# AC servo motor for a robot axis

**Who needs it**
A builder of industrial robot arms needs a motor with a holding brake and absolute position feedback for one joint. It buys under contract and fits the motor to its own arm, amplifier and harness.

**Performance**
- 1.3 kW: 8.34 N m at 1,500 rpm; 23.3 N m peak; 3,000 rpm top speed
- 200 V class amplifier: 10.7 A continuous, 28 A for 3 s
- With power off, holds at least 8.34 N m; brake supply 24 V; occasional emergency stops
- Position over many turns survives a power cut, using the cabinet's battery
- Shaft carries 690 N radially, 28 mm in front of the mounting face, and 340 N axially
- Bearing life 30,000 h at rated speed under those loads

**Fit to the arm**
- Flange 130 mm square; four M8 on a 145 mm circle at 45°; pilot 110 h7, 6 mm high
- Shaft 22 mm, ending 46 mm before the face; 6 × 6 × 25 key; M6 centre thread
- Body within the flange's square, except below the connectors; at most 210 mm behind the face; connectors at most 115 mm above the axis
- At most 10.5 kg
- Comes off a tight pilot without prying

**Harness**
- Power MS3102A18-10P, signals CM10 ten-pin, brake M12 two-pin, all plugged from above

**Environment**
- IP65; up to 40 °C; reducer grease at the shaft
- Cooled by still air and an arm equal to a 400 × 400 × 20 mm steel plate

**Volume and cost**
- 20,000 a year
- Middle of the market: cost matters, but a failed joint stops a production line

**Maker**
A motor factory with winding, presswork, machining, grinding, painting and electronics assembly. Suppliers cover all common castings, forgings, extrusions, sheet metal, plastics, rubber, sintered parts, springs, heat treatment, plating and catalogue parts.

**Design reasoning**

Stations are millimetres behind the mounting face.

## What the joint asks

Rated power is 8.34 N m × 157 rad/s = 1.31 kW. The hard cases are heat in a closed motor, peak torque from 28 A, and the radial load outside the front bearing.

The bearing centres lie at stations 13 and 142. The front bearing carries 690 × 170 / 129 = 909 N and the rear one 690 × 41 / 129 = 219 N.

## Fitting motor, brake and encoder into 210 mm

| Choice | Taken | Alternative, and why it loses |
|---|---|---|
| Winding | 12 slots, 8 poles, one coil per tooth; coil ends within 10.5 mm | Overlapping coils span π × 94 / 8 = 37 mm and need about 25 mm at each end. That adds 29 mm and takes 186 to 215 |
| Housing | Extruded frame between two cast brackets | A die-cast frame. The tightest stator fit strains it by up to 0.275 / 120 × 71,000 = 163 MPa, or about 140 once the stator gives a little, close to A380's yield of 160 |
| Brake | In front of the rear bearing | Behind it, lining dust shares the encoder's room, or another sealed wall is needed |
| Encoder | Own bearings, joined to the bracket by a spring leaf | A disc on the motor shaft. Frame and shaft grow apart by 157 × 11.7e-6 × 70 = 0.13 mm between front bearing and disc, a quarter of the 0.5 mm sensor gap |

The lengths add up to 18 + 62 + 60 + 46 = 186 mm.

## Torque from 50 mm of iron

The stack is 144 sheets of 0.35 mm, 50.4 mm long, with a 79 mm bore. Peak torque needs a gap shear of 23.3 / (2π × 0.0395² × 0.0504) = 47 kPa, and rated torque 17 kPa. The magnets end at 77.5 mm and their glass band at 78, which leaves 0.5 mm to run in.

Teeth are 10 mm wide and the yoke is 6.6 mm deep at its thinnest, behind the corners of the slots. Neighbouring teeth are 120° apart in phase, so the yoke takes up to 1 / √3 of a tooth's flux and works at up to 10 / (√3 × 6.6) = 87% of the tooth's flux density.

I estimate 0.92 N m/A, so rated torque takes 9.1 A. The back voltage at 3,000 rpm is then 0.92 / √3 × 314 = 167 V with hot magnets, and I estimate 183 V with cold ones. That leaves only 17 V for the winding's drop at worst.

Cogging repeats every 360 / 24 = 15°. Two magnet rows, staggered by 7.5°, oppose each other's first harmonic.

Each coil has 140 turns of 0.6 mm wire, four coils in parallel per phase. At 10.7 A the copper carries 2.7 / 0.283 = 9.5 A/mm². That is high for still air, so the wire's enamel, the slot paper and the end insulators are class H.

## A frame that must grip when hot

The stator is drawn 0.22 mm larger than the frame's bore. Aluminium outgrows steel here by 120 × 11.7e-6 = 0.0014 mm per kelvin. The loosest pair, 0.13 mm tight, would open at about 113 °C. That is why the lamination's outside is held to ±0.055 mm and the bore to H7.

The shrink fit swells the spigots, so they are turned 0.17 and 0.22 mm under their 124 mm sockets.

## Bearings and shaft

A 6206 fixes the shaft. With 909 N radially and 340 + 90 N axially its equivalent load is about 1.3 kN. At a 19.5 kN rating that gives about 37,000 h at 1,500 rpm. A 6205, at 14 to 15 kN, would give 20,000 h or less. The 6206 stands 0.2 mm proud of its boss, so its retainer clamps it.

A 6204 floats at the rear under a 90 N wave washer. Straight in aluminium, its seat would open by 47 × 11.7e-6 × 80 = 0.04 mm when hot, so it slides in a steel sleeve.

The radial load bends the 22 mm shaft by 690 × 19 = 13.1 N m at its shoulder, or 13 MPa. Tripled for the sharp corner, that is a tenth of 42CrMo4's fatigue strength of about 400. At peak torque the key's flank carries 2,118 N / (19 × 2.5) = 45 MPa, against about 100 allowed.

## Holding without power

Six springs press with 690 N. Two faces at a mean radius of 39 mm hold 690 × 2 × 0.039 = 54 N m times the friction coefficient: 21 N m at 0.4, and the required 8.34 down to 0.16.

The coil gives 930 × 0.65 = 604 ampere-turns cold, and 604 / (1 + 0.0039 × 87) = 451 at 107 °C. The armature, 4.5 mm thick, limits the flux: 1.8 T × π × 57 × 4.5 mm² = 1.45 mWb. That pulls about 0.7 kN at the inner pole and 0.3 kN at the outer, against 690 N of springs. The two 0.2 mm air gaps take about 280 of the ampere-turns. Three ground spacers set the gap and take the armature's torque.

The disc and its hub meet blind, so cones on both sets of teeth centre the disc from 1.4 mm aside.

## Pieces

| Pieces | Material | Process and what it asks |
|---|---|---|
| Both brackets, encoder cover, encoder body | Aluminium A380 | Die-cast, with draft and 0.6 mm stock on machined faces |
| Frame | Aluminium 6063-T6 | Extruded with its fins, sawn, turned |
| Stator and rotor laminations | Electrical steel M270-35A | Stamped, bonded in stacks |
| Shaft | Alloy steel 42CrMo4 | Turned; seal track hardened; seats ground |
| Box lid, retainer, bearing cap, balance rings | Structural steel S355 | Stamped; balance rings bored to size |
| Bearing sleeve, brake hub | Steel C45 | Turned; hub broached and hobbed |
| Brake field | Mild steel S235 | Forged with its groove, machined |
| Armature, brake plate | Mild steel S235 | Stamped, faces ground |
| Brake disc | Bakelite friction compound | Pressed in one piece, faced |
| Brake spacers | Cold-heading steel C10C | Headed, ground to length |
| Brake springs | Spring steel | Coiled |
| End insulators; brake bobbin | PPS-GF40; PBT-GF30 V0 | Injection-moulded |
| Encoder hub; its leaf | Stainless 303; spring steel 301 | Turned in one grip for bore and seats; stamped |
| Lid gasket | Rubber NBR | Moulded with a bead |
| Connection ring, encoder board | FR4 | Etched and soldered |

Bearings, seal, O-rings, magnets, wire, insulating paper, optics, connectors and screws are bought.

## Leads and sealing

The terminal box is one casting with the rear bracket, so no seam needs sealing there. Its tower stands over the connection ring, and the phase plug goes straight down into it. The earth lead ends on a bare spot under the lid.

O-rings close both frame joints and the encoder cover; gaskets close lid and receptacles. The cover's screws stand outside its O-ring in blind holes. A fluororubber lip seal faces the reducer's grease.

## Assembly and service

1. Wind and impregnate the stator, heat the frame and drop the stator in over a guide pin.
2. Fit the front bracket with its bearing.
3. Build the brake into the rear bracket. With 24 V on, lower the bracket over the rotor, then press on the rear bearing.
4. Guide this group into the stator between centres and press the shaft home.
5. Fit circlip, seal and encoder, and store the commutation angle.
6. Plug in the prewired receptacles and close up.

Four M5 jacking holes push the motor off the arm. The four ribs beside them are 13 mm wide instead of 14, so a screw's 8.5 mm head passes with 0.4 mm to spare. An M5 thread in the encoder's hub jacks that off its taper.

## Check against the brief

| Target | Verdict |
|---|---|
| Rated torque at 40 °C | Missed with the FR4 connection ring, which lasts at about 130 °C, and its nylon plug and socket. To be tested with ones that stand the heat: 9.1 A estimated. At 10.7 A I expect 167 °C in the winding, against 180 |
| 23.3 N m at 28 A | To be tested: 23.7 estimated, since the iron saturates |
| 3,000 rpm on 200 V | To be tested: about 190 V needed |
| Brake holds 8.34 N m | Met by calculation down to a friction of 0.16, with 12 N m at 0.23; 24 V release to be tested, and emergency stops once the buyer has given the joint's inertia |
| Position kept | Battery-backed turn counter, whose circuit isn't in the model yet; to be tested |
| Shaft loads, 30,000 h | Met by calculation, 37,000 h; the front bearing's clamp when hot to be worked out, and grease life when hot to be tested |
| Flange, body's outline, shaft, harness | Met: 130 mm square, four holes on 145 mm, pilot 110 × 6 mm; only the terminal box leaves the square; shaft 22 mm, ending 46 mm before the face, 6 × 6 × 25 key, M6; the three named receptacles face up |
| 210 mm behind the face | Met, 186 |
| 115 mm above the axis | Met, 104 |
| 10.5 kg | 9.3 estimated; to be weighed |
| Removal without prying | Met, by four M5 jacking holes |
| IP65, reducer grease | To be tested |
| Cost, 20,000 a year | Not costed; prices and line capacity at that volume must be worked out |

The weakest point is heat. At 10.7 A I expect about 107 °C in the frame, 6 K below the point where the loosest stator fit opens. The first motor needs a heat run before release, at 40 °C on the brief's steel plate. This run must also cover the encoder's board, the connection ring beside the winding and the nylon phase plug and socket on it. FR4 lasts at about 130 °C and the ring is bonded against coil ends at 167 °C, so this need is missed. The ring must be made of glass-polyimide laminate instead, at a higher price per board; the laminate's grade and its soldered joints at that heat still have to be worked out. Nylon lasts no better, so the plug and socket must change to a heat-resistant plastic such as PPS, in a make still to be found. The model has the FR4 ring and the nylon pair, and no motor should be released with them. The front bearing sits directly in aluminium and relies on its clamp when hot: at 107 °C its seat opens by 62 × 11.7e-6 × 87 = 0.06 mm, and the clamp's grip against 909 N must be worked out before release. The brake has no wear adjustment, so it suits holding and not routine braking.

design.py (build123d, millimetres) builds the pieces and their assembly, and ends with product, the parts list, where each made piece names the folder of its shop programs. Its other words: bodies: what moves as one, the first standing still; joins: how the copies of a body hold; joints: a tree, each at 0 in the pose drawn; after: joints that move first; stops: copies that meet at the end of a range; springs: their two ends; cables: drawn only; order: each copy with the way it comes from, and how far; show: about six seconds of the product at work; part_of: the larger machine; yearly: how many are made in a year; spec: the ratings, loads, sizes and flows of such a product; drives: what moves each axis; tolerances: datums, sizes and fits that matter, by piece. Part 1 of 3:

FILE: design.py
"""AC servo motor for a robot axis: 130 mm flange, 1.3 kW, with holding brake and absolute encoder.

Every piece is built with z along the shaft, pointing to the rear, and y upward.
A station (..._AT) is a distance behind the mounting face.
"""
import functools
import math

from build123d import *


# Castings and holes
STOCK = 0.6  # left on cast faces that are machined
DRAFT = 1
CORE_DRAFT = 2
LEAD_IN = 0.5
EDGE_R = 1.2
PITCH = {2.5: 0.45, 3: 0.5, 4: 0.7, 5: 0.8, 6: 1}
CLEAR = {2.5: 2.9, 3: 3.4, 4: 4.5, 6: 6.6, 8: 9}
ORING_CORD = 1.5
ORING_GLAND, ORING_GROOVE = 1.15, 2  # the cord is squeezed by 23%

# Front bracket: servo flange 130, pilot 110 h7, four M8 on 145
FLANGE = 130
AXIS_HEIGHT = FLANGE / 2
FLANGE_CORNERS = 164
FLANGE_BLEND = 14
FLANGE_T = 12
MOUNT_CIRCLE = 145
JACK_ANGLE = 52.5
MOUNT_SINK, JACK_SINK = 9.8, 6.2
PILOT_D = 110
PILOT_H = 6
RECESS_D = 99
RECESS_AT = 3
NOSE_D = 65
PAD_W = 13
PAD_AT = -3
PAD_ANGLES = (90, 210, 330)
NOTCH_W = 13
NOTCH_DEPTH = 8
COLLAR_D = 129
PLAIN_LUG_TO = 38
LUG_CORE, CORNER_CORES = (59.5, -32.7), ((61.8, -24), (52.5, -40.5), (61.8, 24), (59.8, 46), (51, 43))
PAD_POCKET, PAD_POCKET_R, PAD_POCKET_AT = (13, 7), 43, 0.5
FRONT_ROOM_D, FRONT_ROOM_AT = 119.6, 7
FRONT_BAY_BORE, FRONT_BAY_AT = 105, 3.2
FRONT_BOSS_D = 71
SEAL_D, SEAL_W, SEAL_AT = 47, 7, 1.5
SEAL_LAND_D = 43
FRONT_BEARING = (30, 62, 16)  # 6206
FRONT_BEARING_AT = 5
RETAINER_AT = FRONT_BEARING_AT + FRONT_BEARING[2]
RETAINER_T, RETAINER_BORE, RETAINER_R, RETAINER_BOSS_D = 1.9, 55, 35.3, 8.4
RETAINER_ANGLES, RETAINER_TAP = (30, 150, 270), 10
RETAINER_NIP = 0.2  # even the narrowest bearing stands proud of its boss, so that the retainer clamps it
FRONT_BOSS_AT = RETAINER_AT - RETAINER_NIP

# Frame
FRAME_AT, FRAME_L, FRAME_D = 18, 62, 128
RIB_FROM, RIB_TO, RIB_FIN, RIB_BLEND, RIB_TIP = 26.5, 40.5, 2.6, 1.5, 0.6
PLAIN_RIB_TO = 39.5  # the head of an M5 jacking screw passes beside it
GROOVE_PLAIN, GROOVE_SCREW = 7.5, 2.5
FRAME_SCREW = (58, 35)
FRAME_TAP = 18
SPIGOT_D, SPIGOT_L, SPIGOT_PLAY = 124, 5, (0.17, 0.22)  # front and rear, as turned: the stator's shrink fit swells the spigots, the rear one most
FRONT_SPIGOT_R, REAR_SPIGOT_R = ((SPIGOT_D - play) / 2 for play in SPIGOT_PLAY)
SPIGOT_LEAD = (0.4, 1)  # eases the O-ring on
SOCKET_DEPTH = SPIGOT_L + 0.2
FRAME_O_RING, FRAME_GROOVE_D, FRAME_GROOVE_IN = 123.5, 126.2, 1.3  # a closed groove in the wall of each socket
DOWEL_D, DOWEL_HOLE = 3, 3.2
FRAME_DOWEL, FRAME_DOWEL_L, FRAME_DOWEL_IN = (59.7, 29.3), 12, 6  # clocks the rear bracket
FRAME_DOWEL_HOLE = 3.4  # the shrink fit moves this dowel outward
FRAME_LAND_D = 118  # the stator stops on it
LABEL_W, LABEL_L, LABEL_T, LABEL_AT, LABEL_CORNER = 35, 21, 0.15, 42, 1.5

# Rear bracket, measured from its own front face
REAR_AT = FRAME_AT + FRAME_L
REAR_L = 60
REAR_PARTING = 1
REAR_PLATE_T, REAR_LUG_T = 5, 9
BARREL_L = 34
FINNED_D = 120
FIN_PITCH, FIN_T, FIN_ROWS, FIN_TIP_D, FIN_ROOT = 6, 2.6, 14, 127.6, 0.8
LANE_CORNER, LANE_W, LANE_ANGLE = (52, 28.5), 16, 31  # the ways of the frame screws
BOX_W, BOX_H = 46, 72.3
TOWER_W, TOWER_L, TOWER_H = 36, 35, 81
GUTTER_X, GUTTER_W, GUTTER_DEPTH = 19.5, 3, 10  # cores out the box's shoulders
TOWER_MID = REAR_PARTING + TOWER_L / 2
TOWER_POCKET, TOWER_POCKET_MID, TOWER_FLOOR = (29, 29), TOWER_MID + 0.5, 64
WINDOW, WINDOW_MID = (26.5, 25.5), TOWER_MID + 1  # the phase plug goes in through it
EARTH_SCREW, EARTH_H, EARTH_ANGLE = (-9.8, 51.8), 60.5, 65  # under the lid, well away from the phases
EARTH_PAD_R, EARTH_SPOT_D = 4.5, 9.525  # the spot face is masked and stays bare
WAY_W, WAY_TO = 34.5, 41  # the earth lead passes here from the tower to the lid's pocket
LID_SEAT, LID_W, LID_L, LID_T, LID_GASKET_T = 70.7, 44, 22.5, 1.9, 1
LID_MID = 48.25
LID_SCREWS = (37.4, 15.5)
LID_POCKET, LID_POCKET_MID, LID_BEAD = (30.5, 19), 47.8, 0.3
BOX_TAP = 8
REAR_ROOM_D, BAY_D, REAR_WALL_AT = 112, 119.6, 56
BRAKE_SEAT, BRAKE_PAD_W, BRAKE_SCREW_R = 53, 9, 32.6
BRAKE_DOWEL_R, BRAKE_DOWEL_L, BRAKE_DOWEL_OUT = 39.8, 8, 3  # clocks the brake
REAR_BEARING = (20, 47, 14)  # 6204
REAR_BEARING_IN = 55
SLEEVE_D, SLEEVE_PRESS, SLEEVE_PLAY = 50, 0.07, 0.06  # the outer ring slides in a steel sleeve, whose play closes to 0.01 under the end wall as it is pressed in
SLEEVE_IN, SLEEVE_L, SLEEVE_EDGE = 54.7, 15.3, 0.3
WAVE_OD, WAVE_ID, WAVE_T, WAVE_HIGH = 46.6, 39.2, 0.6, 2.2  # as fitted; it is 3.9 high when free
REAR_LIP, REAR_LIP_D, REAR_BOSS_D = SLEEVE_IN + SLEEVE_L, 48, 56.4  # the lip stops the sleeve and lets the bearing pass
CAP_SEAT, CAP_SEAT_D, CAP_LANE = REAR_BEARING_IN + REAR_BEARING[2] + WAVE_HIGH, 56, 12.7
CAP_D, CAP_BORE, CAP_T, CAP_TAP = 55, 10.5, 1.52, 5.5
COVER_SEAT_D, COVER_PILOT_D, COVER_PILOT_H, COVER_PLAY = 108, 74, 2.5, 0.08
POST_R, POST_D, POST_TIP_D, POST_TOP, POST_TAP = 31.5, 8, 6.6, 75.5, 7
MOUNT_POSTS, CAP_POSTS = (0, 180), (90, 270)  # the tall pair carries the encoder's mount, the low pair the bearing's cap

# Encoder cover, measured from its own front face
COVER_AT = REAR_AT + REAR_L
COVER_D, COVER_L, COVER_WALL = 80, 46, 3
COVER_FLANGE_D, COVER_FLANGE_T, COVER_SCREW_R, COVER_LUG_W = 86, 4, 48.5, 9
COVER_GLAND_D, COVER_TAP = 78.2, 4.8  # the screws stand outside the O-ring, so their holes are blind
BLOCK_X, BLOCK_W, BLOCK_H = -18, 22, 42
BLOCK_MID = COVER_L - BLOCK_W / 2
BLOCK_POCKET_D, BLOCK_TAP = 14, 4.8

# Connectors: MS3102A18-10P for power, CM10 pattern for the encoder, M12 for the brake; their gaskets have the thickness to which they are squeezed
POWER_FLANGE, POWER_FLANGE_T, POWER_SCREWS, POWER_HOLE, POWER_GASKET_T = 35, 3.2, 27, 3.2, 0.8
POWER_SHELL_D, POWER_BORE, POWER_H, POWER_TAIL, POWER_THREAD = 28.6, 25, 22.2, 11.5, 25.4 / 18
POWER_PINS = [(x, y) for y in (-3.2, 3.2) for x in (-3.2, 3.2)]  # contacts D, C, A, B of insert 18-10, lettered clockwise from the key
SIGNAL_FLANGE_T, SIGNAL_SCREWS, SIGNAL_GASKET_T, SIGNAL_SHELL_D, SIGNAL_H, SIGNAL_TAIL = 1.5, 16, 0.5, 15, 13, 3
SIGNAL_PINS = [(x, -2.3) for x in (-2.5, 0, 2.5)] + [(x, 0) for x in (-3.75, -1.25, 1.25, 3.75)] + [(x, 2.3) for x in (-2.5, 0, 2.5)]
BRAKE_SOCKET_X, BRAKE_SOCKET_D, BRAKE_SOCKET_H, BRAKE_SOCKET_TAIL = 7, 12, 12, 5.5
BRAKE_COLLAR_D, BRAKE_GASKET_T = 15.4, 0.8
BRAKE_PINS = [(-1.8, 0), (1.8, 0)]
CUP_L = 3.5  # solder cups, each under a shrunk sleeve
PLUG_OUT = 1.8  # how far a plug stands out of its socket

# Stator: 12 slots, one coil of 140 turns on each tooth
STATOR_D, STATOR_BORE = 120, 79
STATOR_SHRINK = 0.22  # the aluminium frame still grips when the motor is hot
STATOR_PIN, STATOR_PIN_ANGLE, STATOR_PIN_R, STATOR_PIN_AT = (4, 6), 285, 57.9, 74  # at the bore's mouth: it guides the stack's notch as the stator drops in
STATOR_SHEET, STATOR_SHEETS = 0.35, 144
STACK_MID = 52
STATOR_L = STATOR_SHEET * STATOR_SHEETS
STATOR_AT = STACK_MID - STATOR_L / 2
SLOTS = 12
HALF_SLOT = 180 / SLOTS
TOOTH_ANGLES = [HALF_SLOT * (2 * k + 1) for k in range(SLOTS)]
TOOTH_W, SLOT_FROM, SLOT_TO, SLOT_MOUTH, SLOT_CORNER = 10, 41.5, 53, 3.2, 0.75
YOKE_T = 7  # the back iron behind each slot
SLOT_FLOOR = STATOR_D / 2 - YOKE_T
LINER_T, LINER_CUFF = 0.25, 2  # the cuffs stand in the end insulators' windows
CLOSURE_FROM, CLOSURE_TO, CLOSURE_CUFF = 6.7, SLOT_FLOOR - LINER_T - 0.15, 5  # its wings lap the liner by 2.8
INSULATOR_D, SADDLE_T, SADDLE_R, CHEEK_T, CHEEK_H, CHEEK_W = 117, 3, 1, 1.5, 10.5, 18
PEG_D, PEG_L, PEG_R, PEG_HOLE, PEG_ANGLES = 2.2, 2.5, 56.5, 2.5, (45, 165, 195, 315)
TAB_T, TAB_W, TAB_H, TAB_PLAY, TAB_ANGLES = 1.2, 5, 3, 0.15, (15, 135, 225)  # centre and clock the connection ring
COIL_FROM, COIL_TO, COIL_SEAT = SLOT_FROM + 2 * LINER_T + 0.05, SLOT_TO - LINER_T - 0.2, TOOTH_W / 2 + LINER_T + 0.1
COIL_BUILD = ((COIL_FROM, 3.5), (43.5, 5.5), (51, 7.4), (COIL_TO, 1.5))  # depth of the turns along the tooth, falling off along the slot's floor; a lane of 1.6 stays free for the winding needle
STAR_LEAD_R, PHASE_LEAD_R, LEAD_D, LEAD_HOLE = 43.6, 50.9, 1.3, 1.7  # the wire's ends are doubled, twisted and tinned
RING_AT = STATOR_AT + STATOR_L + CHEEK_H
RING_BORE, RING_D, RING_T, RING_CORNER = 80, 109, 1.6, 0.6
PHASE_SOCKET_XY, PHASE_SOCKET = (0, 46.5), (19, 10, 7.5)
PHASE_WAYS, PHASE_PIN_Y = (-5.7, 0, 5.7), 43.5  # U, V, W

# Rotor: 8 poles in two staggered rows; the magnets face outward with north and south in turn
ROTOR_SHEET, PACK_SHEETS = STATOR_SHEET, 72
ROTOR_L = 2 * ROTOR_SHEET * PACK_SHEETS
ROTOR_AT = STACK_MID - ROTOR_L / 2
POLES, STAGGER = 8, 7.5
CORE_D, CORE_BORE, CORE_PRESS = 69.5, 34, 0.05
NIB_W, NIB_H = 2.6, 0.8
TONGUE_W, TONGUE_H, CORE_KEYWAY = 5.9, 1.7, (6, 2)
MAGNET_L, MAGNET_T, MAGNET_EDGE, MAGNET_ARC = 25, 4, 1.5, 40  # the arc cancels the cogging that the stagger leaves
BAND_T = 0.25
BALANCE_D, BALANCE_T, BALANCE_HOLE, BALANCE_HOLE_R = 60, 3.04, 4, 23.5

# Shaft
SHAFT_D, SHAFT_END, SHOULDER_AT = 22, -46, -9
CENTRE_TAP, CENTRE_SINK = 16, 7.5
OUTPUT_KEY, OUTPUT_KEY_AT, OUTPUT_KEYWAY = (6, 6, 25), -28, 3.5  # DIN 6885
TRACK_D = 29.9  # the seal's track lies within the 30 h11 of DIN 3760, and under the bearing's bore, which passes over it
COLLAR_SHAFT_D, NECK_D, HUB_SEAT_D = 37, 33.8, 25  # the neck pilots the rotor's packs
BEARING_PRESS = 0.01  # k5
FRONT_CLIP = (28.6, 1.5, 5, 3.5, 4, 4.2)  # DIN 471: groove, thickness, lug, back, lug width, gap
HUB_CLIP = (23.9, 1.2, 4.4, 3, 4, 4.2)
HUB_KEY, HUB_KEYWAY = (8, 7, 18), 4  # DIN 6885
STUB_D, STUB_TAPER, STUB_AT, STUB_END, STUB_TAP = 9.5, 1 / 10, 150, 162, 8

# Brake: 6 springs of 115 N, two faces at a mean radius of 39: 21 N m at the compound's friction of 0.4, and 12.5 N m at 0.23
FIELD_D, FIELD_BORE, FIELD_L, FIELD_SPIGOT, FIELD_SPIGOT_BORE = 107, 30, 22, 1.5, 40
FIELD_AT = REAR_AT + BRAKE_SEAT - FIELD_L
GROOVE_BORE, GROOVE_D, GROOVE_DEPTH = 57, 86, 16
COIL_SOCKET_XY, COIL_SOCKET, COIL_WAYS = (BRAKE_SOCKET_X, 48.5), (7.4, 7, 5.75), (-1.25, 1.25)  # 2 ways at 2.5 pitch
LEAD_NOTCH_W = 8
BOBBIN_WALL, BOBBIN_CHEEK, BOBBIN_PLAY, BOBBIN_L = 1, 1.5, 0.15, 15
BOBBIN_ROOT_R, BOBBIN_MOUTH_R = 0.7, 2  # inside and outside of the corner between core and cheek
BOBBIN_FLAT = 0.5  # on the cheeks' rim, level with the last turns: the gate's vestige stays clear of the groove's wall
SPRINGS, SPRING_R, SPRING_D, SPRING_WIRE, SPRING_L, SPRING_FREE, SPRING_COILS, SPRING_POCKET_D = 6, 22, 9, 1.6, 17, 21.2, 6, 9.6
BRAKE_GAP = 0.2
ARMATURE_T, ARMATURE_BORE = 4.5, 34
ARMATURE_AT = FIELD_AT - BRAKE_GAP - ARMATURE_T
DISC_D, DISC_BAND_D, DISC_T, DISC_RELIEF = 87, 69, 4.9, 0.4
DISC_BOSS_D, DISC_BOSS_H, DISC_MOUTH_R = 58, 2.5, 23.4
DISC_AT = ARMATURE_AT - DISC_T
PLATE_T, PLATE_BORE = 3.2, 62
PLATE_AT = DISC_AT - PLATE_T
SPACER_D, SPACER_R, SPACER_PLAY, SPACER_TAP = 8, 48, 0.2, 9
SPACER_ANGLES = (30, 150, 270)
SPACER_L = FIELD_AT - PLATE_AT - PLATE_T
HUB_AT, HUB_L, HUB_D, HUB_FACE = 85.5, 20, 38, 7.5
HUB_MODULE, HUB_TEETH, HUB_BACKLASH, HUB_PLAY = 1.5, 30, 0.1, 0.03
HUB_NOSE_R, SPLINE_LEAD = 22, 30  # cones on the teeth of hub and disc centre the disc from 1.4 aside

# Encoder, measured from its body's front face
MOUNT_T, MOUNT_BORE, MOUNT_SCREW_R, MOUNT_EYE_D = 0.3, 14, 17, 6.6
MOUNT_PLATE, MOUNT_HORN, MOUNT_BEAM_X, MOUNT_BEAM_W = (49, 24), (18, 20.5), 27, 1
ENCODER_AT = REAR_AT + POST_TOP + MOUNT_T
ENCODER_D, ENCODER_CUP_D, ENCODER_NOSE_D, ENCODER_NOSE_IN = 54, 42, 27, 1
ENCODER_FLOOR = (7.5, 12)
ENCODER_BEARING, ENCODER_BOND = (12, 21, 5), 0.02  # two 6801, bonded under preload
ENCODER_LAND_D, ENCODER_LAND = 19, ENCODER_NOSE_IN + 0.8
ENCODER_BEARINGS_IN = (ENCODER_LAND, ENCODER_FLOOR[1] - ENCODER_BEARING[2])
CODE_D, CODE_BORE, CODE_T, CODE_IN = 39, 20, 1, 13.7  # its chrome side faces the sensor
SENSOR_GAP, SENSOR_H = 0.5, 0.9
ENCODER_L = CODE_IN + CODE_T + SENSOR_GAP + SENSOR_H
OPTICS_ANGLE, OPTICS_R = 225, 17.5
LED_D, LED_H, LED_FLANGE, LED_PITCH, LED_LEG, LED_HOLE = 4.7, 5.2, (5.4, 0.4), 2.5, 3, 4.8  # TO-46 with a lens
TURN_MAGNET = (19.6, 13, CODE_T)
HUB_FLANGE_D, HUB_TAIL_D = 24, 9.2
BOARD_T, BOARD_BORE, BOARD_SCREW_R, BOARD_TAP = 1.6, HUB_TAIL_D + 0.6, 24, 5.5
BOARD_ANGLES, BOARD_PIN_ANGLES, BOARD_PIN, BOARD_PIN_HOLE = (30, 150, 270), (0, 180), (2, 6), 2.05
BOARD_AT = ENCODER_AT + ENCODER_L
SOCKET_XY, SOCKET = (-5, 19.5), (13.25, 4.05, 4.25)  # JST GH, 8 ways
SOCKET_WAYS = [1.25 * (k - 3.5) for k in range(8)]
LED_SOCKET_R, LED_SOCKET_ANGLE, LED_SOCKET, LED_WAYS = 20.5, 200, (5.75, 4.05, 4.25), (-0.625, 0.625)  # JST GH, 2 ways
LOOP_R, LOOP_PITCH, LOOP_AT = 28.5, 0.8, 180.5  # the wires' spare turn, which lets the cover come off

QUARTERS = (0, 90, 180, 270)
DIAGONALS = (45, 135, 225, 315)
BASE = (Align.CENTER, Align.CENTER, Align.MIN)


def turned(point, angle):
    c, s = math.cos(math.radians(angle)), math.sin(math.radians(angle))
    return (point[0] * c - point[1] * s, point[0] * s + point[1] * c, *point[2:])


def around(radius, angles):
    return [turned((radius, 0), angle) for angle in angles]


def corners(width, length):
    return [(x * width / 2, y * length / 2) for x, y in ((-1, -1), (1, -1), (1, 1), (-1, 1))]


FRAME_SCREWS = [turned(FRAME_SCREW, angle) for angle in QUARTERS]
MOUNT_HOLES, JACK_HOLES = around(MOUNT_CIRCLE / 2, DIAGONALS), around(MOUNT_CIRCLE / 2, [JACK_ANGLE + angle for angle in QUARTERS])
BRAKE_DOWEL = turned((BRAKE_DOWEL_R, 0), DIAGONALS[0])
# Core pins of the front bracket: places, diameter, from, to
FRONT_PINS = ((MOUNT_HOLES, 8.4, -STOCK, FLANGE_T), (JACK_HOLES, 3.9, -STOCK, FLANGE_T), (FRAME_SCREWS, 6, NOTCH_DEPTH, FRAME_AT + STOCK),
              ([turned(LUG_CORE, angle) for angle in QUARTERS], 7, 3, FRAME_AT + STOCK), ([turned(core, angle) for core in CORNER_CORES for angle in QUARTERS], 3.4, 4, FLANGE_T))


def level(z):
    """The plane across the shaft at z, facing the rear."""
    return Plane.XY.offset(z)


def forward(z):
    """The plane across the shaft at z, facing the front; y stays upward."""
    return Plane((0, 0, z), x_dir=(-1, 0, 0), z_dir=(0, 0, -1))


def roof(height, x=0, z=0):
    """The plane of a seat on top of the motor, facing up; its y points to the front."""
    return Plane((x, height, z), x_dir=(1, 0, 0), z_dir=(0, 1, 0))


def radial(radius, angle, z):
    """The plane that touches a circle round the shaft, facing outward."""
    return Plane(turned((radius, 0, z), angle), x_dir=(0, 0, 1), z_dir=turned((1, 0, 0), angle))


def slope(depth, angle=DRAFT):
    return depth * math.tan(math.radians(angle))


def outline(points, plane=Plane.XY):
    """A face through corners (x, y), or (x, y, radius) where they are rounded."""
    with BuildSketch(plane) as face:
        Polygon(*[p[:2] for p in points], align=None)
        for x, y, radius in (p for p in points if len(p) == 3):
            fillet(face.vertices().sort_by_distance((x, y, 0))[0], radius)
    return face.sketch


def half_section(*points):
    """A half section through (r, z), to revolve."""
    return outline(points, Plane.XZ)


def ring(outer, bore, height):
    with BuildPart() as part:
        with BuildSketch():
            Circle(outer / 2)
            Circle(bore / 2, mode=Mode.SUBTRACT)
        extrude(amount=height)
    return part.part


def drill_depth(thread, depth):
    """How far the tap drill's full diameter goes under a thread of that depth."""
    return depth + 2 * PITCH[thread]


@functools.cache
def tapped(thread, depth):
    """A blind tapped hole down from z = 0, with its drill's point."""
    core, floor = (thread - PITCH[thread]) / 2, drill_depth(thread, depth)
    with BuildPart() as hole:
        revolve(half_section((0, 0), (thread / 2, 0), (thread / 2, -depth), (core, -depth), (core, -floor), (0, -floor - slope(core, 20))), Axis.Z)
    return hole.part


@functools.cache
def drilled(diameter, depth):
    """A plain hole down from z = 0."""
    with BuildPart() as hole:
        Cylinder(diameter / 2, depth, align=(Align.CENTER, Align.CENTER, Align.MAX))
    return hole.part


@functools.cache
def reamed(diameter, depth):
    """A blind dowel hole down from z = 0, with its drill's point."""
    core, floor = diameter / 2 - 0.1, depth + 1
    with BuildPart() as hole:
        revolve(half_section((0, 0), (diameter / 2, 0), (diameter / 2, -depth), (core, -depth), (core, -floor), (0, -floor - slope(core, 20))), Axis.Z)
    return hole.part


@functools.cache
def sunk(diameter):
    """A countersink of 90 degrees down from z = 0."""
    with BuildPart() as hole:
        revolve(half_section((0, 0), (diameter / 2, 0), (0, -diameter / 2)), Axis.Z)
    return hole.part


def holes(hole, plane, points):
    return [plane.location * Pos(x, y) * hole for x, y in points]


def seen_from_front(points):
    return [(-x, y) for x, y in points]


def lugs(plane, plain_to=PLAIN_RIB_TO):
    """The ends of the frame's eight ribs; without plain_to, only the four that take screws."""
    with BuildSketch(plane) as face:
        for angle in QUARTERS:
            for low, high in [(RIB_FROM, RIB_TO)] + ([(-plain_to, -RIB_FROM)] if plain_to else []):
                add(outline([turned(p, angle) for p in ((46, low), (FLANGE / 2, low, 1), (FLANGE / 2, high, 1), (46, high))]))
    return face.sketch


def spigot_socket(face, way):
    """The section that takes the frame's spigot, with the O-ring's groove; way is the side on which the metal lies."""
    r, groove, near, far = SPIGOT_D / 2, FRAME_GROOVE_D / 2, FRAME_GROOVE_IN, FRAME_GROOVE_IN + ORING_GROOVE
    depths = ((54, -1), (54, SOCKET_DEPTH), (r, SOCKET_DEPTH), (r, far), (groove, far), (groove, near), (r, near), (r, LEAD_IN), (r + LEAD_IN, 0), (90, 0), (90, -1))
    return half_section(*[(radius, face + way * depth) for radius, depth in depths])


# ---------------------------------------------------------------- housings

@functools.cache
def front_bracket_casting():
    seat, seal, boss_top, relief = FRONT_BEARING[1] / 2 - STOCK, SEAL_D / 2 - STOCK, FRONT_BOSS_AT + STOCK, FRONT_BEARING_AT - 0.2
    with BuildPart() as casting:
        with BuildSketch(forward(FLANGE_T)) as plate:
            Rectangle(FLANGE, FLANGE)
            Circle(FLANGE_CORNERS / 2, mode=Mode.INTERSECT)
            fillet(plate.vertices(), FLANGE_BLEND)
        extrude(amount=FLANGE_T + STOCK, taper=DRAFT)
        with BuildSketch(forward(-STOCK)):
            with Locations(*[Location((-x, y), -angle) for (x, y), angle in zip(FRAME_SCREWS, QUARTERS)]):
                with Locations((-10, 0)):
                    SlotCenterToCenter(20, NOTCH_W)
        extrude(amount=-NOTCH_DEPTH - STOCK, taper=CORE_DRAFT, mode=Mode.SUBTRACT)
        with BuildSketch(level(FLANGE_T)):
            Circle(COLLAR_D / 2)
        extrude(amount=FRAME_AT + STOCK - FLANGE_T, taper=DRAFT)
        extrude(lugs(level(FLANGE_T), PLAIN_LUG_TO), FRAME_AT + STOCK - FLANGE_T, taper=DRAFT)
        for spots, diameter, low, high in FRONT_PINS:
            with Locations([(x, y, low) for x, y in spots]):
                Cone(diameter / 2 - slope(high - low, CORE_DRAFT), diameter / 2, high - low, align=BASE, mode=Mode.SUBTRACT)
        with BuildSketch(forward(-STOCK)):
            Circle(PILOT_D / 2 + STOCK)
        extrude(amount=PILOT_H - STOCK, taper=CORE_DRAFT)
        # the recess round the nose, with its three pads
        revolve(half_section((NOSE_D / 2 - 0.1, -PILOT_H - 1), (NOSE_D / 2 + 0.7, RECESS_AT, 1.5), (RECESS_D / 2 - 0.7, RECESS_AT, 1.5), (RECESS_D / 2 + 0.1, -PILOT_H - 1)),
                Axis.Z, mode=Mode.SUBTRACT)
        fillet(casting.edges().group_by(Axis.Z)[0].sort_by(SortBy.RADIUS)[:2], EDGE_R)
        flank = [(PAD_W / 2 + 2, RECESS_AT + 1), (PAD_W / 2 + 2, RECESS_AT), (PAD_W / 2 + 0.5, RECESS_AT, 1), (PAD_W / 2, PAD_AT, 1.2)]
        pad = outline(flank + [(-y, *rest) for y, *rest in flank[::-1]], Plane.YZ.offset(NOSE_D / 2 - 3))
        for angle in PAD_ANGLES:
            extrude(Rot(0, 0, angle) * pad, (RECESS_D - NOSE_D) / 2 + 4, dir=turned((1, 0, 0), angle))
        # the room for the coil ends, the bearing's boss and its ribs
        revolve(half_section((0, FRONT_ROOM_AT), (FRONT_ROOM_D / 2 - 0.5, FRONT_ROOM_AT, 2), (FRONT_ROOM_D / 2, FRAME_AT - SOCKET_DEPTH + STOCK),
                             (SPIGOT_D / 2 - STOCK - 0.2, FRAME_AT - SOCKET_DEPTH + STOCK, 0.8), (SPIGOT_D / 2 - STOCK, FRAME_AT + 1), (0, FRAME_AT + 1)), Axis.Z, mode=Mode.SUBTRACT)
        with BuildSketch(level(FRONT_BAY_AT)) as bays:
            Circle(FRONT_ROOM_D / 2 - 0.7)
            Circle(FRONT_BAY_BORE / 2, mode=Mode.SUBTRACT)
            with PolarLocations(FRONT_ROOM_D / 2, 4, LANE_ANGLE):
                Rectangle(30, 7.5, mode=Mode.SUBTRACT)
            fillet(bays.vertices(), 2)
        extrude(amount=FRAME_AT - SOCKET_DEPTH - FRONT_BAY_AT, taper=-CORE_DRAFT, mode=Mode.SUBTRACT)
        revolve(half_section((0, FRONT_ROOM_AT), (FRONT_BOSS_D / 2 + 2, FRONT_ROOM_AT), (FRONT_BOSS_D / 2, FRONT_ROOM_AT + 2, 2), (FRONT_BOSS_D / 2 - 0.5, boss_top), (0, boss_top)), Axis.Z)
        with BuildSketch(level(FRONT_ROOM_AT)):
            with Locations(around(RETAINER_R, RETAINER_ANGLES)):
                Circle(RETAINER_BOSS_D / 2)
        extrude(amount=boss_top - FRONT_ROOM_AT, taper=CORE_DRAFT)
        with BuildSketch(level(FRONT_BAY_AT)):
            with PolarLocations((FRONT_BOSS_D + FRONT_ROOM_D) / 4, 6):
                Rectangle((FRONT_ROOM_D - FRONT_BOSS_D) / 2 + 2.4, 4.2)
        extrude(amount=FLANGE_T - FRONT_BAY_AT, taper=5)
        with BuildSketch(level(PAD_POCKET_AT)):
            with PolarLocations(PAD_POCKET_R, 3, PAD_ANGLES[0]):
                RectangleRounded(*PAD_POCKET, 2)
        extrude(amount=FRONT_ROOM_AT + 3 - PAD_POCKET_AT, taper=-3, mode=Mode.SUBTRACT)
        revolve(half_section((0, -PILOT_H), (seal, -PILOT_H), (seal - 0.4, SEAL_AT - STOCK), (SEAL_LAND_D / 2 - STOCK, SEAL_AT - STOCK), (SEAL_LAND_D / 2 - 0.8, RECESS_AT),
                             (SEAL_LAND_D / 2 - STOCK, relief), (SEAL_D / 2 + 0.3, relief), (SEAL_D / 2 + 1.3, RECESS_AT, 0.8), (RETAINER_BORE / 2 - 0.6, RECESS_AT, 0.8),
                             (RETAINER_BORE / 2 - 0.2, FRONT_BEARING_AT + STOCK), (seat - 0.5, FRONT_BEARING_AT + STOCK, 1), (seat, boss_top), (0, boss_top)), Axis.Z, mode=Mode.SUBTRACT)
    return casting.part


def make_front_bracket():
    pilot, seat, seal = PILOT_D / 2, FRONT_BEARING[1] / 2, SEAL_D / 2
    with BuildPart() as bracket:
        add(front_bracket_casting())
        revolve(half_section((90, 0), (pilot, 0), (pilot, LEAD_IN - PILOT_H), (pilot - LEAD_IN, -PILOT_H), (90, -PILOT_H)), Axis.Z, mode=Mode.SUBTRACT)
        revolve(spigot_socket(FRAME_AT, -1), Axis.Z, mode=Mode.SUBTRACT)
        revolve(half_section((0, -PILOT_H), (seal + LEAD_IN, -PILOT_H), (seal, LEAD_IN - PILOT_H), (seal, SEAL_AT), (SEAL_LAND_D / 2, SEAL_AT),
                             (SEAL_LAND_D / 2, FRONT_BEARING_AT - 0.5), (RETAINER_BORE / 2 - 0.5, FRONT_BEARING_AT - 0.5), (RETAINER_BORE / 2, FRONT_BEARING_AT), (seat, FRONT_BEARING_AT),
                             (seat, FRONT_BOSS_AT - LEAD_IN), (seat + LEAD_IN, FRONT_BOSS_AT), (45, FRONT_BOSS_AT), (45, FRONT_BOSS_AT + 1), (0, FRONT_BOSS_AT + 1)), Axis.Z, mode=Mode.SUBTRACT)
        add(holes(drilled(CLEAR[8], FLANGE_T), level(FLANGE_T), MOUNT_HOLES), mode=Mode.SUBTRACT)
        add(holes(drilled(5, FLANGE_T), level(FLANGE_T), JACK_HOLES), mode=Mode.SUBTRACT)  # M5, to jack it off
        for spots, diameter in ((MOUNT_HOLES, MOUNT_SINK), (JACK_HOLES, JACK_SINK)):
            add(holes(sunk(diameter), forward(0), seen_from_front(spots)), mode=Mode.SUBTRACT)
        add(holes(drilled(CLEAR[6], FRAME_AT), level(FRAME_AT), FRAME_SCREWS), mode=Mode.SUBTRACT)
        add(holes(tapped(4, RETAINER_TAP), level(FRONT_BOSS_AT), around(RETAINER_R, RETAINER_ANGLES)), mode=Mode.SUBTRACT)
    return bracket.part


def frame_profile():
    """The extruded tube with its eight ribs of three fins."""
    with BuildSketch() as profile:
        Circle(FRAME_D / 2)
        add(lugs(Plane.XY))
        fillet([v for v in profile.vertices() if math.hypot(v.X, v.Y) < FRAME_D / 2 + 0.01 and abs(v.Y) > 1], RIB_BLEND)
        for side, rib_to, depth in ((1, RIB_TO, GROOVE_SCREW), (-1, PLAIN_RIB_TO, GROOVE_PLAIN)):
            groove = (rib_to - RIB_FROM - 3 * RIB_FIN) / 2
            with PolarLocations(FLANGE / 2, 4):
                with Locations(*[(0, side * (RIB_FROM + RIB_FIN + groove / 2 + k * (RIB_FIN + groove))) for k in (0, 1)]):
                    SlotOverall(2 * depth, groove, mode=Mode.SUBTRACT)
        tips = [sorted((abs(v.X), abs(v.Y))) for v in profile.vertices()]
        fillet([v for v, (across, out) in zip(profile.vertices(), tips) if out > FLANGE / 2 - 0.01 and RIB_FROM + 2 < across < PLAIN_RIB_TO - 1.3], RIB_TIP)
    return profile.sketch


def make_frame():
    bore, land, seat = STATOR_D / 2, FRAME_LAND_D / 2, STATOR_AT - FRAME_AT
    (eased, lead), front, rear = SPIGOT_LEAD, -SPIGOT_L, FRAME_L + SPIGOT_L
    with BuildPart() as frame:
        extrude(frame_profile(), FRAME_L)
        revolve(half_section((0, front), (FRONT_SPIGOT_R - eased, front), (FRONT_SPIGOT_R, front + lead), (FRONT_SPIGOT_R, seat),
                             (REAR_SPIGOT_R, seat), (REAR_SPIGOT_R, rear - lead), (REAR_SPIGOT_R - eased, rear), (0, rear)), Axis.Z)
        revolve(half_section((0, front), (land, front), (land, seat), (bore, seat), (bore, rear - lead), (bore + eased, rear), (0, rear)), Axis.Z, mode=Mode.SUBTRACT)
        add(holes(tapped(6, FRAME_TAP), level(FRAME_L), FRAME_SCREWS), mode=Mode.SUBTRACT)
        add(holes(tapped(6, FRAME_TAP), forward(0), seen_from_front(FRAME_SCREWS)), mode=Mode.SUBTRACT)
        add(holes(reamed(DOWEL_D, FRAME_DOWEL_IN), level(FRAME_L), [FRAME_DOWEL]), mode=Mode.SUBTRACT)
        add(holes(drilled(*STATOR_PIN), radial(FRAME_D / 2, STATOR_PIN_ANGLE, STATOR_PIN_AT - FRAME_AT), [(0, 0)]), mode=Mode.SUBTRACT)
    return frame.part


def box_block(foot, width, height, length):
    """A block of the terminal box, with the edges of its front rounded."""
    with BuildPart() as block:
        extrude(outline([(-foot / 2, 50), (foot / 2, 50), (width / 2, height, 1.5), (-width / 2, height, 1.5)], level(REAR_PARTING)), length, taper=DRAFT)
        fillet(block.edges().group_by(Axis.Z)[0].sort_by(Axis.Y)[1:], EDGE_R)
    return block.part


def finned_end(root, end):
    """Level fins on both flanks, behind the barrel."""
    with BuildPart() as part:
        with BuildSketch(level(BARREL_L)) as fins:
            with GridLocations(0, FIN_PITCH, 1, FIN_ROWS):
                Rectangle(FLANGE, FIN_T)
            Circle(FIN_TIP_D / 2, mode=Mode.INTERSECT)
            with Locations((55, 5.5 * FIN_PITCH), (-55, -5.5 * FIN_PITCH)):  # no fin in a lane
                Rectangle(30, FIN_PITCH, mode=Mode.SUBTRACT)
            Circle(root)
            fillet([v for v in fins.vertices() if math.hypot(v.X, v.Y) < root + 0.01 and abs(v.Y) > 1], FIN_ROOT)
        extrude(amount=end - BARREL_L)
        draft(part.faces().filter_by(Plane.XY, reverse=True), level(BARREL_L), DRAFT)
    return part.part


@functools.cache
def rear_bracket_outside():
    end, boss_top, root = REAR_L - 0.5, CAP_SEAT + STOCK, FINNED_D / 2 - slope(BARREL_L)
    with BuildSketch() as plate:
        add(lugs(Plane.XY))
        Rectangle(FLANGE, 2 * RIB_FROM + 6)
        Rectangle(2 * RIB_FROM + 6, FLANGE / 2, align=(Align.CENTER, Align.MAX))
    with BuildPart() as body:
        with BuildSketch(level(REAR_PARTING)):
            Circle(COLLAR_D / 2)
        extrude(amount=BARREL_L - REAR_PARTING, taper=DRAFT)
        with BuildSketch(level(BARREL_L)):
            with Locations([Location(turned(LANE_CORNER, angle), angle) for angle in QUARTERS]):
                RectangleRounded(LANE_W, LANE_W, 2.5, align=(Align.MIN, Align.MIN))
            with Locations((-BOX_W / 2 - 3, FLANGE / 2 - 5)):
                Rectangle(16, 16)
        extrude(amount=REAR_LUG_T - BARREL_L, taper=DRAFT, mode=Mode.SUBTRACT)
        revolve(half_section((0, REAR_PARTING), (FINNED_D / 2, REAR_PARTING), (root, BARREL_L), (COVER_SEAT_D / 2, BARREL_L), (COVER_SEAT_D / 2, end),
                             (COVER_SEAT_D / 2 - 0.5, REAR_L + STOCK), (COVER_PILOT_D / 2 + STOCK + 0.1, REAR_L + STOCK), (COVER_PILOT_D / 2 + STOCK, REAR_L + COVER_PILOT_H), (REAR_BOSS_D / 2, REAR_L + COVER_PILOT_H, 0.8),
                             (REAR_BOSS_D / 2 - 0.4, boss_top), (0, boss_top)), Axis.Z)
        extrude(level(REAR_PARTING) * plate.sketch, REAR_PLATE_T - REAR_PARTING, taper=DRAFT)
        extrude(lugs(level(REAR_PARTING), None), REAR_LUG_T - REAR_PARTING, taper=DRAFT)
        with BuildSketch(level(-STOCK)):
            Circle(COLLAR_D / 2)
            add(plate.sketch)
        extrude(amount=REAR_PARTING + STOCK)
        add(finned_end(root, end))
        add(box_block(BOX_W, BOX_W, BOX_H, end - REAR_PARTING))
        add(box_block(TOWER_W + 1.2, TOWER_W, TOWER_H + 2 * STOCK, TOWER_L))
        with BuildSketch(level(REAR_L + COVER_PILOT_H)):
            with PolarLocations(POST_R - 2, 4):
                SlotCenterToCenter(4, POST_D)
        extrude(amount=boss_top - REAR_L - COVER_PILOT_H, taper=CORE_DRAFT)
        with BuildSketch(level(boss_top)):
            with Locations(around(POST_R, MOUNT_POSTS)):
                Circle(POST_TIP_D / 2)
        extrude(amount=POST_TOP - CAP_SEAT, taper=CORE_DRAFT)
    return body.part


@functools.cache
def rear_bracket_room():
    """What the core takes out: the brake's room, bays between the lanes, the screws' holes and the bearing's bore."""
    seat, pad, lip, socket = SLEEVE_D / 2 - STOCK, BRAKE_SEAT - STOCK, REAR_LIP_D / 2 - STOCK, SPIGOT_D / 2 - STOCK
    with BuildPart() as room:
        revolve(half_section((0, -STOCK), (socket, -STOCK), (socket - 0.2, SOCKET_DEPTH - STOCK, 0.8), (REAR_ROOM_D / 2, SOCKET_DEPTH - STOCK), (REAR_ROOM_D / 2 - slope(REAR_WALL_AT), REAR_WALL_AT, 1.2),
                             (REAR_BOSS_D / 2 + 0.3, REAR_WALL_AT, 1.5), (REAR_BOSS_D / 2, pad), (0, pad)), Axis.Z)
        with BuildSketch(level(-STOCK)):
            Circle(BAY_D / 2)
            Circle(REAR_ROOM_D / 2 - 5, mode=Mode.SUBTRACT)
            with PolarLocations(BAY_D / 2, 4, LANE_ANGLE):
                Rectangle(30, LANE_W, mode=Mode.SUBTRACT)
            with Locations((-BOX_W / 2 - 2, BAY_D / 2 - 5)):
                Rectangle(14, 24, mode=Mode.SUBTRACT)
        extrude(amount=BARREL_L - 4 + STOCK, taper=DRAFT)
        with BuildSketch(level(-STOCK)):  # the way of the earth lead, under the box
            Circle(BAY_D / 2)
            with Locations((0, BAY_D / 2)):
                Rectangle(WAY_W, 20, mode=Mode.INTERSECT)
        extrude(amount=WAY_TO + STOCK, taper=DRAFT)
        with BuildSketch(forward(REAR_WALL_AT + 1)):
            with PolarLocations((REAR_BOSS_D + REAR_ROOM_D) / 4 - 1, 4, DIAGONALS[0]):
                Rectangle((REAR_ROOM_D - REAR_BOSS_D) / 2 + 3, BRAKE_PAD_W)
        extrude(amount=REAR_WALL_AT + 1 - pad, taper=5, mode=Mode.SUBTRACT)
        for spots, diameter, low, high in ((FRAME_SCREWS, 6, -STOCK, REAR_LUG_T), (around(BRAKE_SCREW_R, DIAGONALS), 4, pad - 1, REAR_L + COVER_PILOT_H)):
            with Locations([(x, y, low) for x, y in spots]):
                Cone(diameter / 2, diameter / 2 - slope(high - low, CORE_DRAFT), high - low, align=BASE)
        revolve(half_section((0, pad - 1), (seat, pad - 1), (lip + 0.2, CAP_SEAT + STOCK), (0, CAP_SEAT + STOCK)), Axis.Z)
    return room.part


@functools.cache
def rear_bracket_pockets():
    """What the slide takes out of the terminal box."""
    top, (x, z), rise = TOWER_H + 2, EARTH_SCREW, 9
    with BuildPart() as pockets:
        with BuildSketch(roof(top, z=TOWER_POCKET_MID)):
            RectangleRounded(*TOWER_POCKET, 11)
        extrude(amount=TOWER_FLOOR - top, taper=1.5)
        with BuildSketch(roof(TOWER_FLOOR, z=WINDOW_MID)):
            RectangleRounded(*WINDOW, 8.5)
        extrude(amount=-9, taper=CORE_DRAFT)
        with BuildSketch(roof(BOX_H, z=LID_POCKET_MID)):
            RectangleRounded(*LID_POCKET, 2)
        extrude(amount=-20, taper=CORE_DRAFT)
        with BuildSketch(roof(EARTH_H + STOCK - rise, x - EARTH_PAD_R, z + EARTH_PAD_R)):  # the earth's pad, in a corner of that pocket
            RectangleRounded(4 * EARTH_PAD_R + 0.6, 4 * EARTH_PAD_R + 0.6, EARTH_PAD_R + 0.3)
        extrude(amount=rise, taper=CORE_DRAFT, mode=Mode.SUBTRACT)
        with BuildSketch(roof(BOX_H, z=TOWER_MID + 1)):
            with GridLocations(2 * GUTTER_X, 0, 2, 1):
                SlotOverall(TOWER_L - 3, GUTTER_W, rotation=90)
        extrude(amount=-GUTTER_DEPTH, taper=CORE_DRAFT)
    return pockets.part


@functools.cache
def rear_bracket_casting():
    with BuildPart() as casting:
        add(rear_bracket_outside())
        add(rear_bracket_room(), mode=Mode.SUBTRACT)
        add(rear_bracket_pockets(), mode=Mode.SUBTRACT)
    return casting.part

def make_rear_bracket():
    seat, pilot, lip = SLEEVE_D / 2, (COVER_PILOT_D - COVER_PLAY) / 2, REAR_LIP_D / 2
    pilot_top, brake_room = REAR_L + COVER_PILOT_H, FIELD_D / 2 + 0.7
    with BuildPart() as bracket:
        add(rear_bracket_casting())
        revolve(spigot_socket(0, 1), Axis.Z, mode=Mode.SUBTRACT)
        revolve(half_section((0, BRAKE_SEAT - 2), (brake_room, BRAKE_SEAT - 2), (brake_room, BRAKE_SEAT), (seat + LEAD_IN, BRAKE_SEAT), (seat, BRAKE_SEAT + LEAD_IN), (seat, REAR_LIP), (lip, REAR_LIP),
                             (lip, POST_TOP), (40, POST_TOP), (40, POST_TOP + 1), (0, POST_TOP + 1)), Axis.Z, mode=Mode.SUBTRACT)
        revolve(half_section((pilot - LEAD_IN, pilot_top), (pilot, pilot_top - LEAD_IN), (pilot, REAR_L), (60, REAR_L), (60, pilot_top)), Axis.Z, mode=Mode.SUBTRACT)
        with BuildSketch(level(CAP_SEAT)):
            Circle(CAP_SEAT_D / 2)
            Rectangle(CAP_LANE, COVER_PILOT_D)
        with BuildSketch(roof(EARTH_H, *EARTH_SCREW)):
            Circle(EARTH_SPOT_D / 2)
        extrude(amount=2 * STOCK, mode=Mode.SUBTRACT)
        with BuildSketch(roof(TOWER_H, z=TOWER_MID)):
            Rectangle(BOX_W, TOWER_L + 2)
        with BuildSketch(roof(LID_SEAT, z=LID_MID - LID_L / 2 - 0.5)):
            Rectangle(BOX_W + 2, LID_L + 3, align=(Align.CENTER, Align.MAX))
        extrude(amount=3, mode=Mode.SUBTRACT)
        add(holes(drilled(CLEAR[6], REAR_LUG_T), level(REAR_LUG_T), FRAME_SCREWS), mode=Mode.SUBTRACT)
        add(holes(drilled(CLEAR[4], pilot_top - BRAKE_SEAT), level(pilot_top), around(BRAKE_SCREW_R, DIAGONALS)), mode=Mode.SUBTRACT)
        add(holes(tapped(3, COVER_TAP), level(REAR_L), around(COVER_SCREW_R, DIAGONALS)), mode=Mode.SUBTRACT)
        add(holes(tapped(3, POST_TAP), level(POST_TOP), around(POST_R, MOUNT_POSTS)), mode=Mode.SUBTRACT)
        add(holes(tapped(3, CAP_TAP), level(CAP_SEAT), around(POST_R, CAP_POSTS)), mode=Mode.SUBTRACT)
        add(holes(drilled(FRAME_DOWEL_HOLE, FRAME_DOWEL_L - FRAME_DOWEL_IN + 0.5), forward(0), seen_from_front([FRAME_DOWEL])), mode=Mode.SUBTRACT)
        add(holes(drilled(DOWEL_HOLE, BRAKE_DOWEL_OUT + 0.5), forward(BRAKE_SEAT), seen_from_front([BRAKE_DOWEL])), mode=Mode.SUBTRACT)
        add(holes(tapped(3, BOX_TAP), roof(TOWER_H, z=TOWER_MID), corners(POWER_SCREWS, POWER_SCREWS)), mode=Mode.SUBTRACT)
        add(holes(tapped(3, BOX_TAP), roof(LID_SEAT, z=LID_MID), corners(*LID_SCREWS)), mode=Mode.SUBTRACT)
        add(holes(drilled(4, 8), roof(EARTH_H, *EARTH_SCREW), [(0, 0)]), mode=Mode.SUBTRACT)  # M4
    return bracket.part


def make_bearing_sleeve():
    outer, bore, edge = (SLEEVE_D + SLEEVE_PRESS) / 2, (REAR_BEARING[1] + SLEEVE_PLAY) / 2, SLEEVE_EDGE
    with BuildPart() as sleeve:  # both lead-ins are at its rear end
        revolve(half_section((bore, 0), (outer, 0), (outer, SLEEVE_L - 2 * edge), (outer - edge, SLEEVE_L), (bore + edge, SLEEVE_L), (bore, SLEEVE_L - 2 * edge)), Axis.Z)
    return sleeve.part


def make_bearing_cap():
    """It loads the wave washer, and closes round the stub so that no grease or dust reaches the encoder."""
    with BuildPart() as cap:
        with BuildSketch() as plate:
            Circle(CAP_D / 2)
            SlotCenterToCenter(2 * POST_R, POST_D, rotation=CAP_POSTS[0])
            fillet([v for v in plate.vertices() if abs(math.hypot(v.X, v.Y) - CAP_D / 2) < 0.01 and abs(v.Y) > 1], 2)
            Circle(CAP_BORE / 2, mode=Mode.SUBTRACT)
            with Locations(around(POST_R, CAP_POSTS)):
                Circle(CLEAR[3] / 2, mode=Mode.SUBTRACT)
        extrude(amount=CAP_T)
    return cap.part


@functools.cache
def encoder_cover_outside():
    top = BLOCK_H + STOCK
    with BuildPart() as body:
        with BuildSketch(level(-STOCK)) as flange:
            Circle(COVER_FLANGE_D / 2)
            with PolarLocations(COVER_SCREW_R - 5, 4, DIAGONALS[0]):
                SlotCenterToCenter(10, COVER_LUG_W)
            fillet([v for v in flange.vertices() if abs(math.hypot(v.X, v.Y) - COVER_FLANGE_D / 2) < 0.01 and abs(v.Y) > 1], 2)
        extrude(amount=COVER_FLANGE_T + STOCK, taper=CORE_DRAFT)
        revolve(half_section((0, COVER_FLANGE_T), (COVER_D / 2 + 1, COVER_FLANGE_T), (COVER_D / 2, COVER_FLANGE_T + 1, 1), (COVER_D / 2 - slope(COVER_L), COVER_L, 3), (0, COVER_L)), Axis.Z)
        with BuildSketch(roof(15, BLOCK_X, BLOCK_MID)):  # the connector's block narrows upward and to the rear
            lean, rise = slope(BLOCK_W), slope(top - 15)
            add(outline([(-BLOCK_W / 2, -BLOCK_W / 2), (BLOCK_W / 2, -BLOCK_W / 2), (BLOCK_W / 2 + lean, BLOCK_W / 2 + rise), (-BLOCK_W / 2 - lean, BLOCK_W / 2 + rise)]))
        with BuildSketch(roof(top, BLOCK_X, BLOCK_MID)):
            add(outline([(-BLOCK_W / 2, -BLOCK_W / 2), (BLOCK_W / 2, -BLOCK_W / 2), (BLOCK_W / 2 + lean * BLOCK_W / (BLOCK_W + rise), BLOCK_W / 2),
                         (-BLOCK_W / 2 - lean * BLOCK_W / (BLOCK_W + rise), BLOCK_W / 2)]))
        loft(ruled=True)
    return body.part


@functools.cache
def encoder_cover_room():
    mouth, end = COVER_PILOT_D / 2 - 0.4, COVER_L - COVER_WALL
    with BuildPart() as room:
        revolve(half_section((0, -STOCK), (mouth, -STOCK), (mouth - slope(end), end, 1.5), (0, end)), Axis.Z)
    return room.part


@functools.cache
def encoder_cover_pocket():
    with BuildPart() as pocket:
        with BuildSketch(roof(BLOCK_H + STOCK, BLOCK_X, BLOCK_MID)):
            Circle(BLOCK_POCKET_D / 2)
        extrude(amount=-20, taper=CORE_DRAFT)
    return pocket.part


@functools.cache
def encoder_cover_casting():
    with BuildPart() as casting:
        add(encoder_cover_outside())
        add(encoder_cover_room(), mode=Mode.SUBTRACT)
        add(encoder_cover_pocket(), mode=Mode.SUBTRACT)
    return casting.part


def make_encoder_cover():
    pilot, gland = COVER_PILOT_D / 2, COVER_GLAND_D / 2
    with BuildPart() as cover:
        add(encoder_cover_casting())
        revolve(half_section((0, -1), (60, -1), (60, 0), (gland, 0), (gland, ORING_GLAND), (pilot + 0.3, ORING_GLAND), (pilot, ORING_GLAND + 0.3), (pilot, COVER_PILOT_H + 1), (0, COVER_PILOT_H + 1)),
                Axis.Z, mode=Mode.SUBTRACT)
        with BuildSketch(roof(BLOCK_H, BLOCK_X, BLOCK_MID)):
            Rectangle(BLOCK_W + 2, BLOCK_W + 2)
        extrude(amount=2, mode=Mode.SUBTRACT)
        add(holes(drilled(CLEAR[3], COVER_FLANGE_T), level(COVER_FLANGE_T), around(COVER_SCREW_R, DIAGONALS)), mode=Mode.SUBTRACT)
        add(holes(tapped(2.5, BLOCK_TAP), roof(BLOCK_H, BLOCK_X, BLOCK_MID), corners(SIGNAL_SCREWS, SIGNAL_SCREWS)), mode=Mode.SUBTRACT)
    return cover.part


def make_box_lid():
    with BuildPart() as lid:
        with BuildSketch():
            RectangleRounded(LID_W, LID_L, 2)
            with Locations(corners(*LID_SCREWS)):
                Circle(CLEAR[3] / 2, mode=Mode.SUBTRACT)
            with Locations((BRAKE_SOCKET_X, 0)):
                Circle(BRAKE_SOCKET_D / 2 + 0.1, mode=Mode.SUBTRACT)
        extrude(amount=LID_T)
    return lid.part


def make_lid_gasket():
    """The lid presses the bead round its window flat."""
    width, length = LID_POCKET[0], LID_POCKET[1] - 1
    with BuildPart() as gasket:
        with BuildSketch(level(LID_GASKET_T)):
            RectangleRounded(width + 2.4, length + 3.6, 3.4)
            RectangleRounded(width + 0.6, length + 1.8, 2.5, mode=Mode.SUBTRACT)
        extrude(amount=LID_BEAD)
        with BuildSketch():
            RectangleRounded(LID_W, LID_L, 2)
            RectangleRounded(width, length, 2, mode=Mode.SUBTRACT)
            with Locations(corners(*LID_SCREWS)):
                Circle(CLEAR[3] / 2, mode=Mode.SUBTRACT)
        extrude(amount=LID_GASKET_T)
    return gasket.part


def make_label():
    with BuildPart() as label:
        add(ring(FRAME_D + 2 * LABEL_T, FRAME_D, LABEL_L))
        with BuildSketch(roof(0, z=LABEL_L / 2)):
            RectangleRounded(LABEL_W, LABEL_L, LABEL_CORNER)
        extrude(amount=FLANGE, mode=Mode.INTERSECT)
    return label.part


# ---------------------------------------------------------------- stator

def slot_wall(inset=0.0):
    """The wall of a slot that lies along +x, from one tooth's tip round to the other's; the teeth have parallel flanks, and the floor is flat."""
    c, s = math.cos(math.radians(HALF_SLOT)), math.sin(math.radians(HALF_SLOT))
    low, high, floor, flank, bend = SLOT_FROM + inset, SLOT_TO - inset, SLOT_FLOOR - inset, TOOTH_W / 2 + inset, SLOT_CORNER - inset
    side = [turned(p, -HALF_SLOT) for p in ((low, (SLOT_FROM * s - SLOT_MOUTH / 2) / c), (low, flank, bend), (high, flank, bend), (high, (floor - high * c) / s, bend))]
    return [*side, *[(x, -y, *r) for x, y, *r in reversed(side)]]


def slot_outline():
    return [(STATOR_BORE / 2 - 2, -SLOT_MOUTH / 2), *slot_wall(), (STATOR_BORE / 2 - 2, SLOT_MOUTH / 2)]


def pin_notch(angle=STATOR_PIN_ANGLE, play=0.1):
    half, floor, out = STATOR_PIN[0] / 2 + play, STATOR_PIN_R - 0.4, STATOR_D / 2 + 0.5
    return [turned(p, angle) for p in ((out, half), (floor, half, 0.3), (floor, -half, 0.3), (out, -half))]


def make_stator_lamination():
    with BuildPart() as lamination:
        with BuildSketch():
            Circle((STATOR_D + STATOR_SHRINK) / 2)
            Circle(STATOR_BORE / 2, mode=Mode.SUBTRACT)
            with PolarLocations(0, SLOTS):
                add(outline(slot_outline()), mode=Mode.SUBTRACT)
            with Locations(around(PEG_R, PEG_ANGLES)):
                Circle(PEG_HOLE / 2, mode=Mode.SUBTRACT)
            add(outline(pin_notch()), mode=Mode.SUBTRACT)
        extrude(amount=STATOR_SHEET)
    return lamination.part


def make_slot_liner():
    with BuildPart() as liner:
        extrude(outline(slot_wall() + slot_wall(LINER_T)[::-1]), STATOR_L / 2 + LINER_CUFF, both=True)
    return liner.part


def make_slot_closure():
    """Aramid paper folded to a T: its wings shut the slot's mouth inside the liner, and its doubled stem parts the two phases."""
    c, s = math.cos(math.radians(HALF_SLOT)), math.sin(math.radians(HALF_SLOT))
    low, high = SLOT_FROM + LINER_T, SLOT_FROM + 2 * LINER_T
    side = [turned(p, -HALF_SLOT) for p in ((low, CLOSURE_FROM), (high, CLOSURE_FROM), (high, (high * s - LINER_T) / c))] + [(CLOSURE_TO, -LINER_T)]
    with BuildPart() as closure:
        extrude(outline([(low / c, 0), *side, *[(x, -y) for x, y in reversed(side)]]), STATOR_L / 2 + CLOSURE_CUFF, both=True)
    return closure.part


def make_end_insulator():
    """It lies on the stack's end, z = 0; over each tooth a saddle and two cheeks carry the turns."""
    flank = TOOTH_W / 2
    with BuildPart() as tooth:
        extrude(outline([(-flank, 0), (flank, 0), (flank, SADDLE_T, SADDLE_R), (-flank, SADDLE_T, SADDLE_R)], Plane.YZ.offset(SLOT_FROM - 0.5)), SLOT_TO - SLOT_FROM + 1, dir=(1, 0, 0))
        with BuildSketch(level(LINER_CUFF)):
            with Locations((SLOT_FROM - CHEEK_T / 2, 0), (SLOT_TO + CHEEK_T / 2, 0)):
                Rectangle(CHEEK_T, CHEEK_W)
        extrude(amount=CHEEK_H - LINER_CUFF, taper=0.6)
    with BuildPart() as insulator:
        with BuildSketch():
            Circle(INSULATOR_D / 2)
            Circle(STATOR_BORE / 2 + 0.3, mode=Mode.SUBTRACT)
            with PolarLocations(0, SLOTS):
                add(outline(slot_outline()), mode=Mode.SUBTRACT)
            add(outline(pin_notch(-STATOR_PIN_ANGLE, 0.5)), mode=Mode.SUBTRACT)  # turned over, the front one passes the frame's pin
        extrude(amount=LINER_CUFF)
        with PolarLocations(0, SLOTS, HALF_SLOT):
            add(tooth.part)
        with BuildSketch(level(CHEEK_H)):
            with Locations([Location(turned((SLOT_TO + CHEEK_T / 2, 0), angle), angle) for angle in TAB_ANGLES]):
                RectangleRounded(TAB_T, TAB_W, 0.5)
        extrude(amount=TAB_H, taper=CORE_DRAFT)
        with BuildSketch(forward(0)):
            with Locations(seen_from_front(around(PEG_R, PEG_ANGLES))):
                Circle(PEG_D / 2)
        extrude(amount=PEG_L, taper=CORE_DRAFT)
    return insulator.part


def make_coil():
    """140 turns round a tooth that lies along +x, with both ends standing out at the rear."""
    reach = STATOR_L / 2 + SADDLE_T
    with BuildPart() as coil:
        for x, build in COIL_BUILD:
            with BuildSketch(Plane.YZ.offset(x)):
                RectangleRounded(2 * (COIL_SEAT + build), 2 * (reach + build), SADDLE_R + build)
        loft(ruled=True)
        with BuildSketch(Plane.YZ.offset(SLOT_FROM)):
            RectangleRounded(2 * COIL_SEAT, 2 * reach, SADDLE_R)
        extrude(amount=SLOT_TO - SLOT_FROM, mode=Mode.SUBTRACT)
        with BuildSketch(level(reach + 2)):
            with Locations((STAR_LEAD_R, 0), (PHASE_LEAD_R, 0)):
                Circle(LEAD_D / 2)
        extrude(amount=RING_AT + RING_T + 1.2 - STACK_MID - reach - 2)
        chamfer(coil.edges().group_by(Axis.Z)[-1], 0.4)
    return coil.part
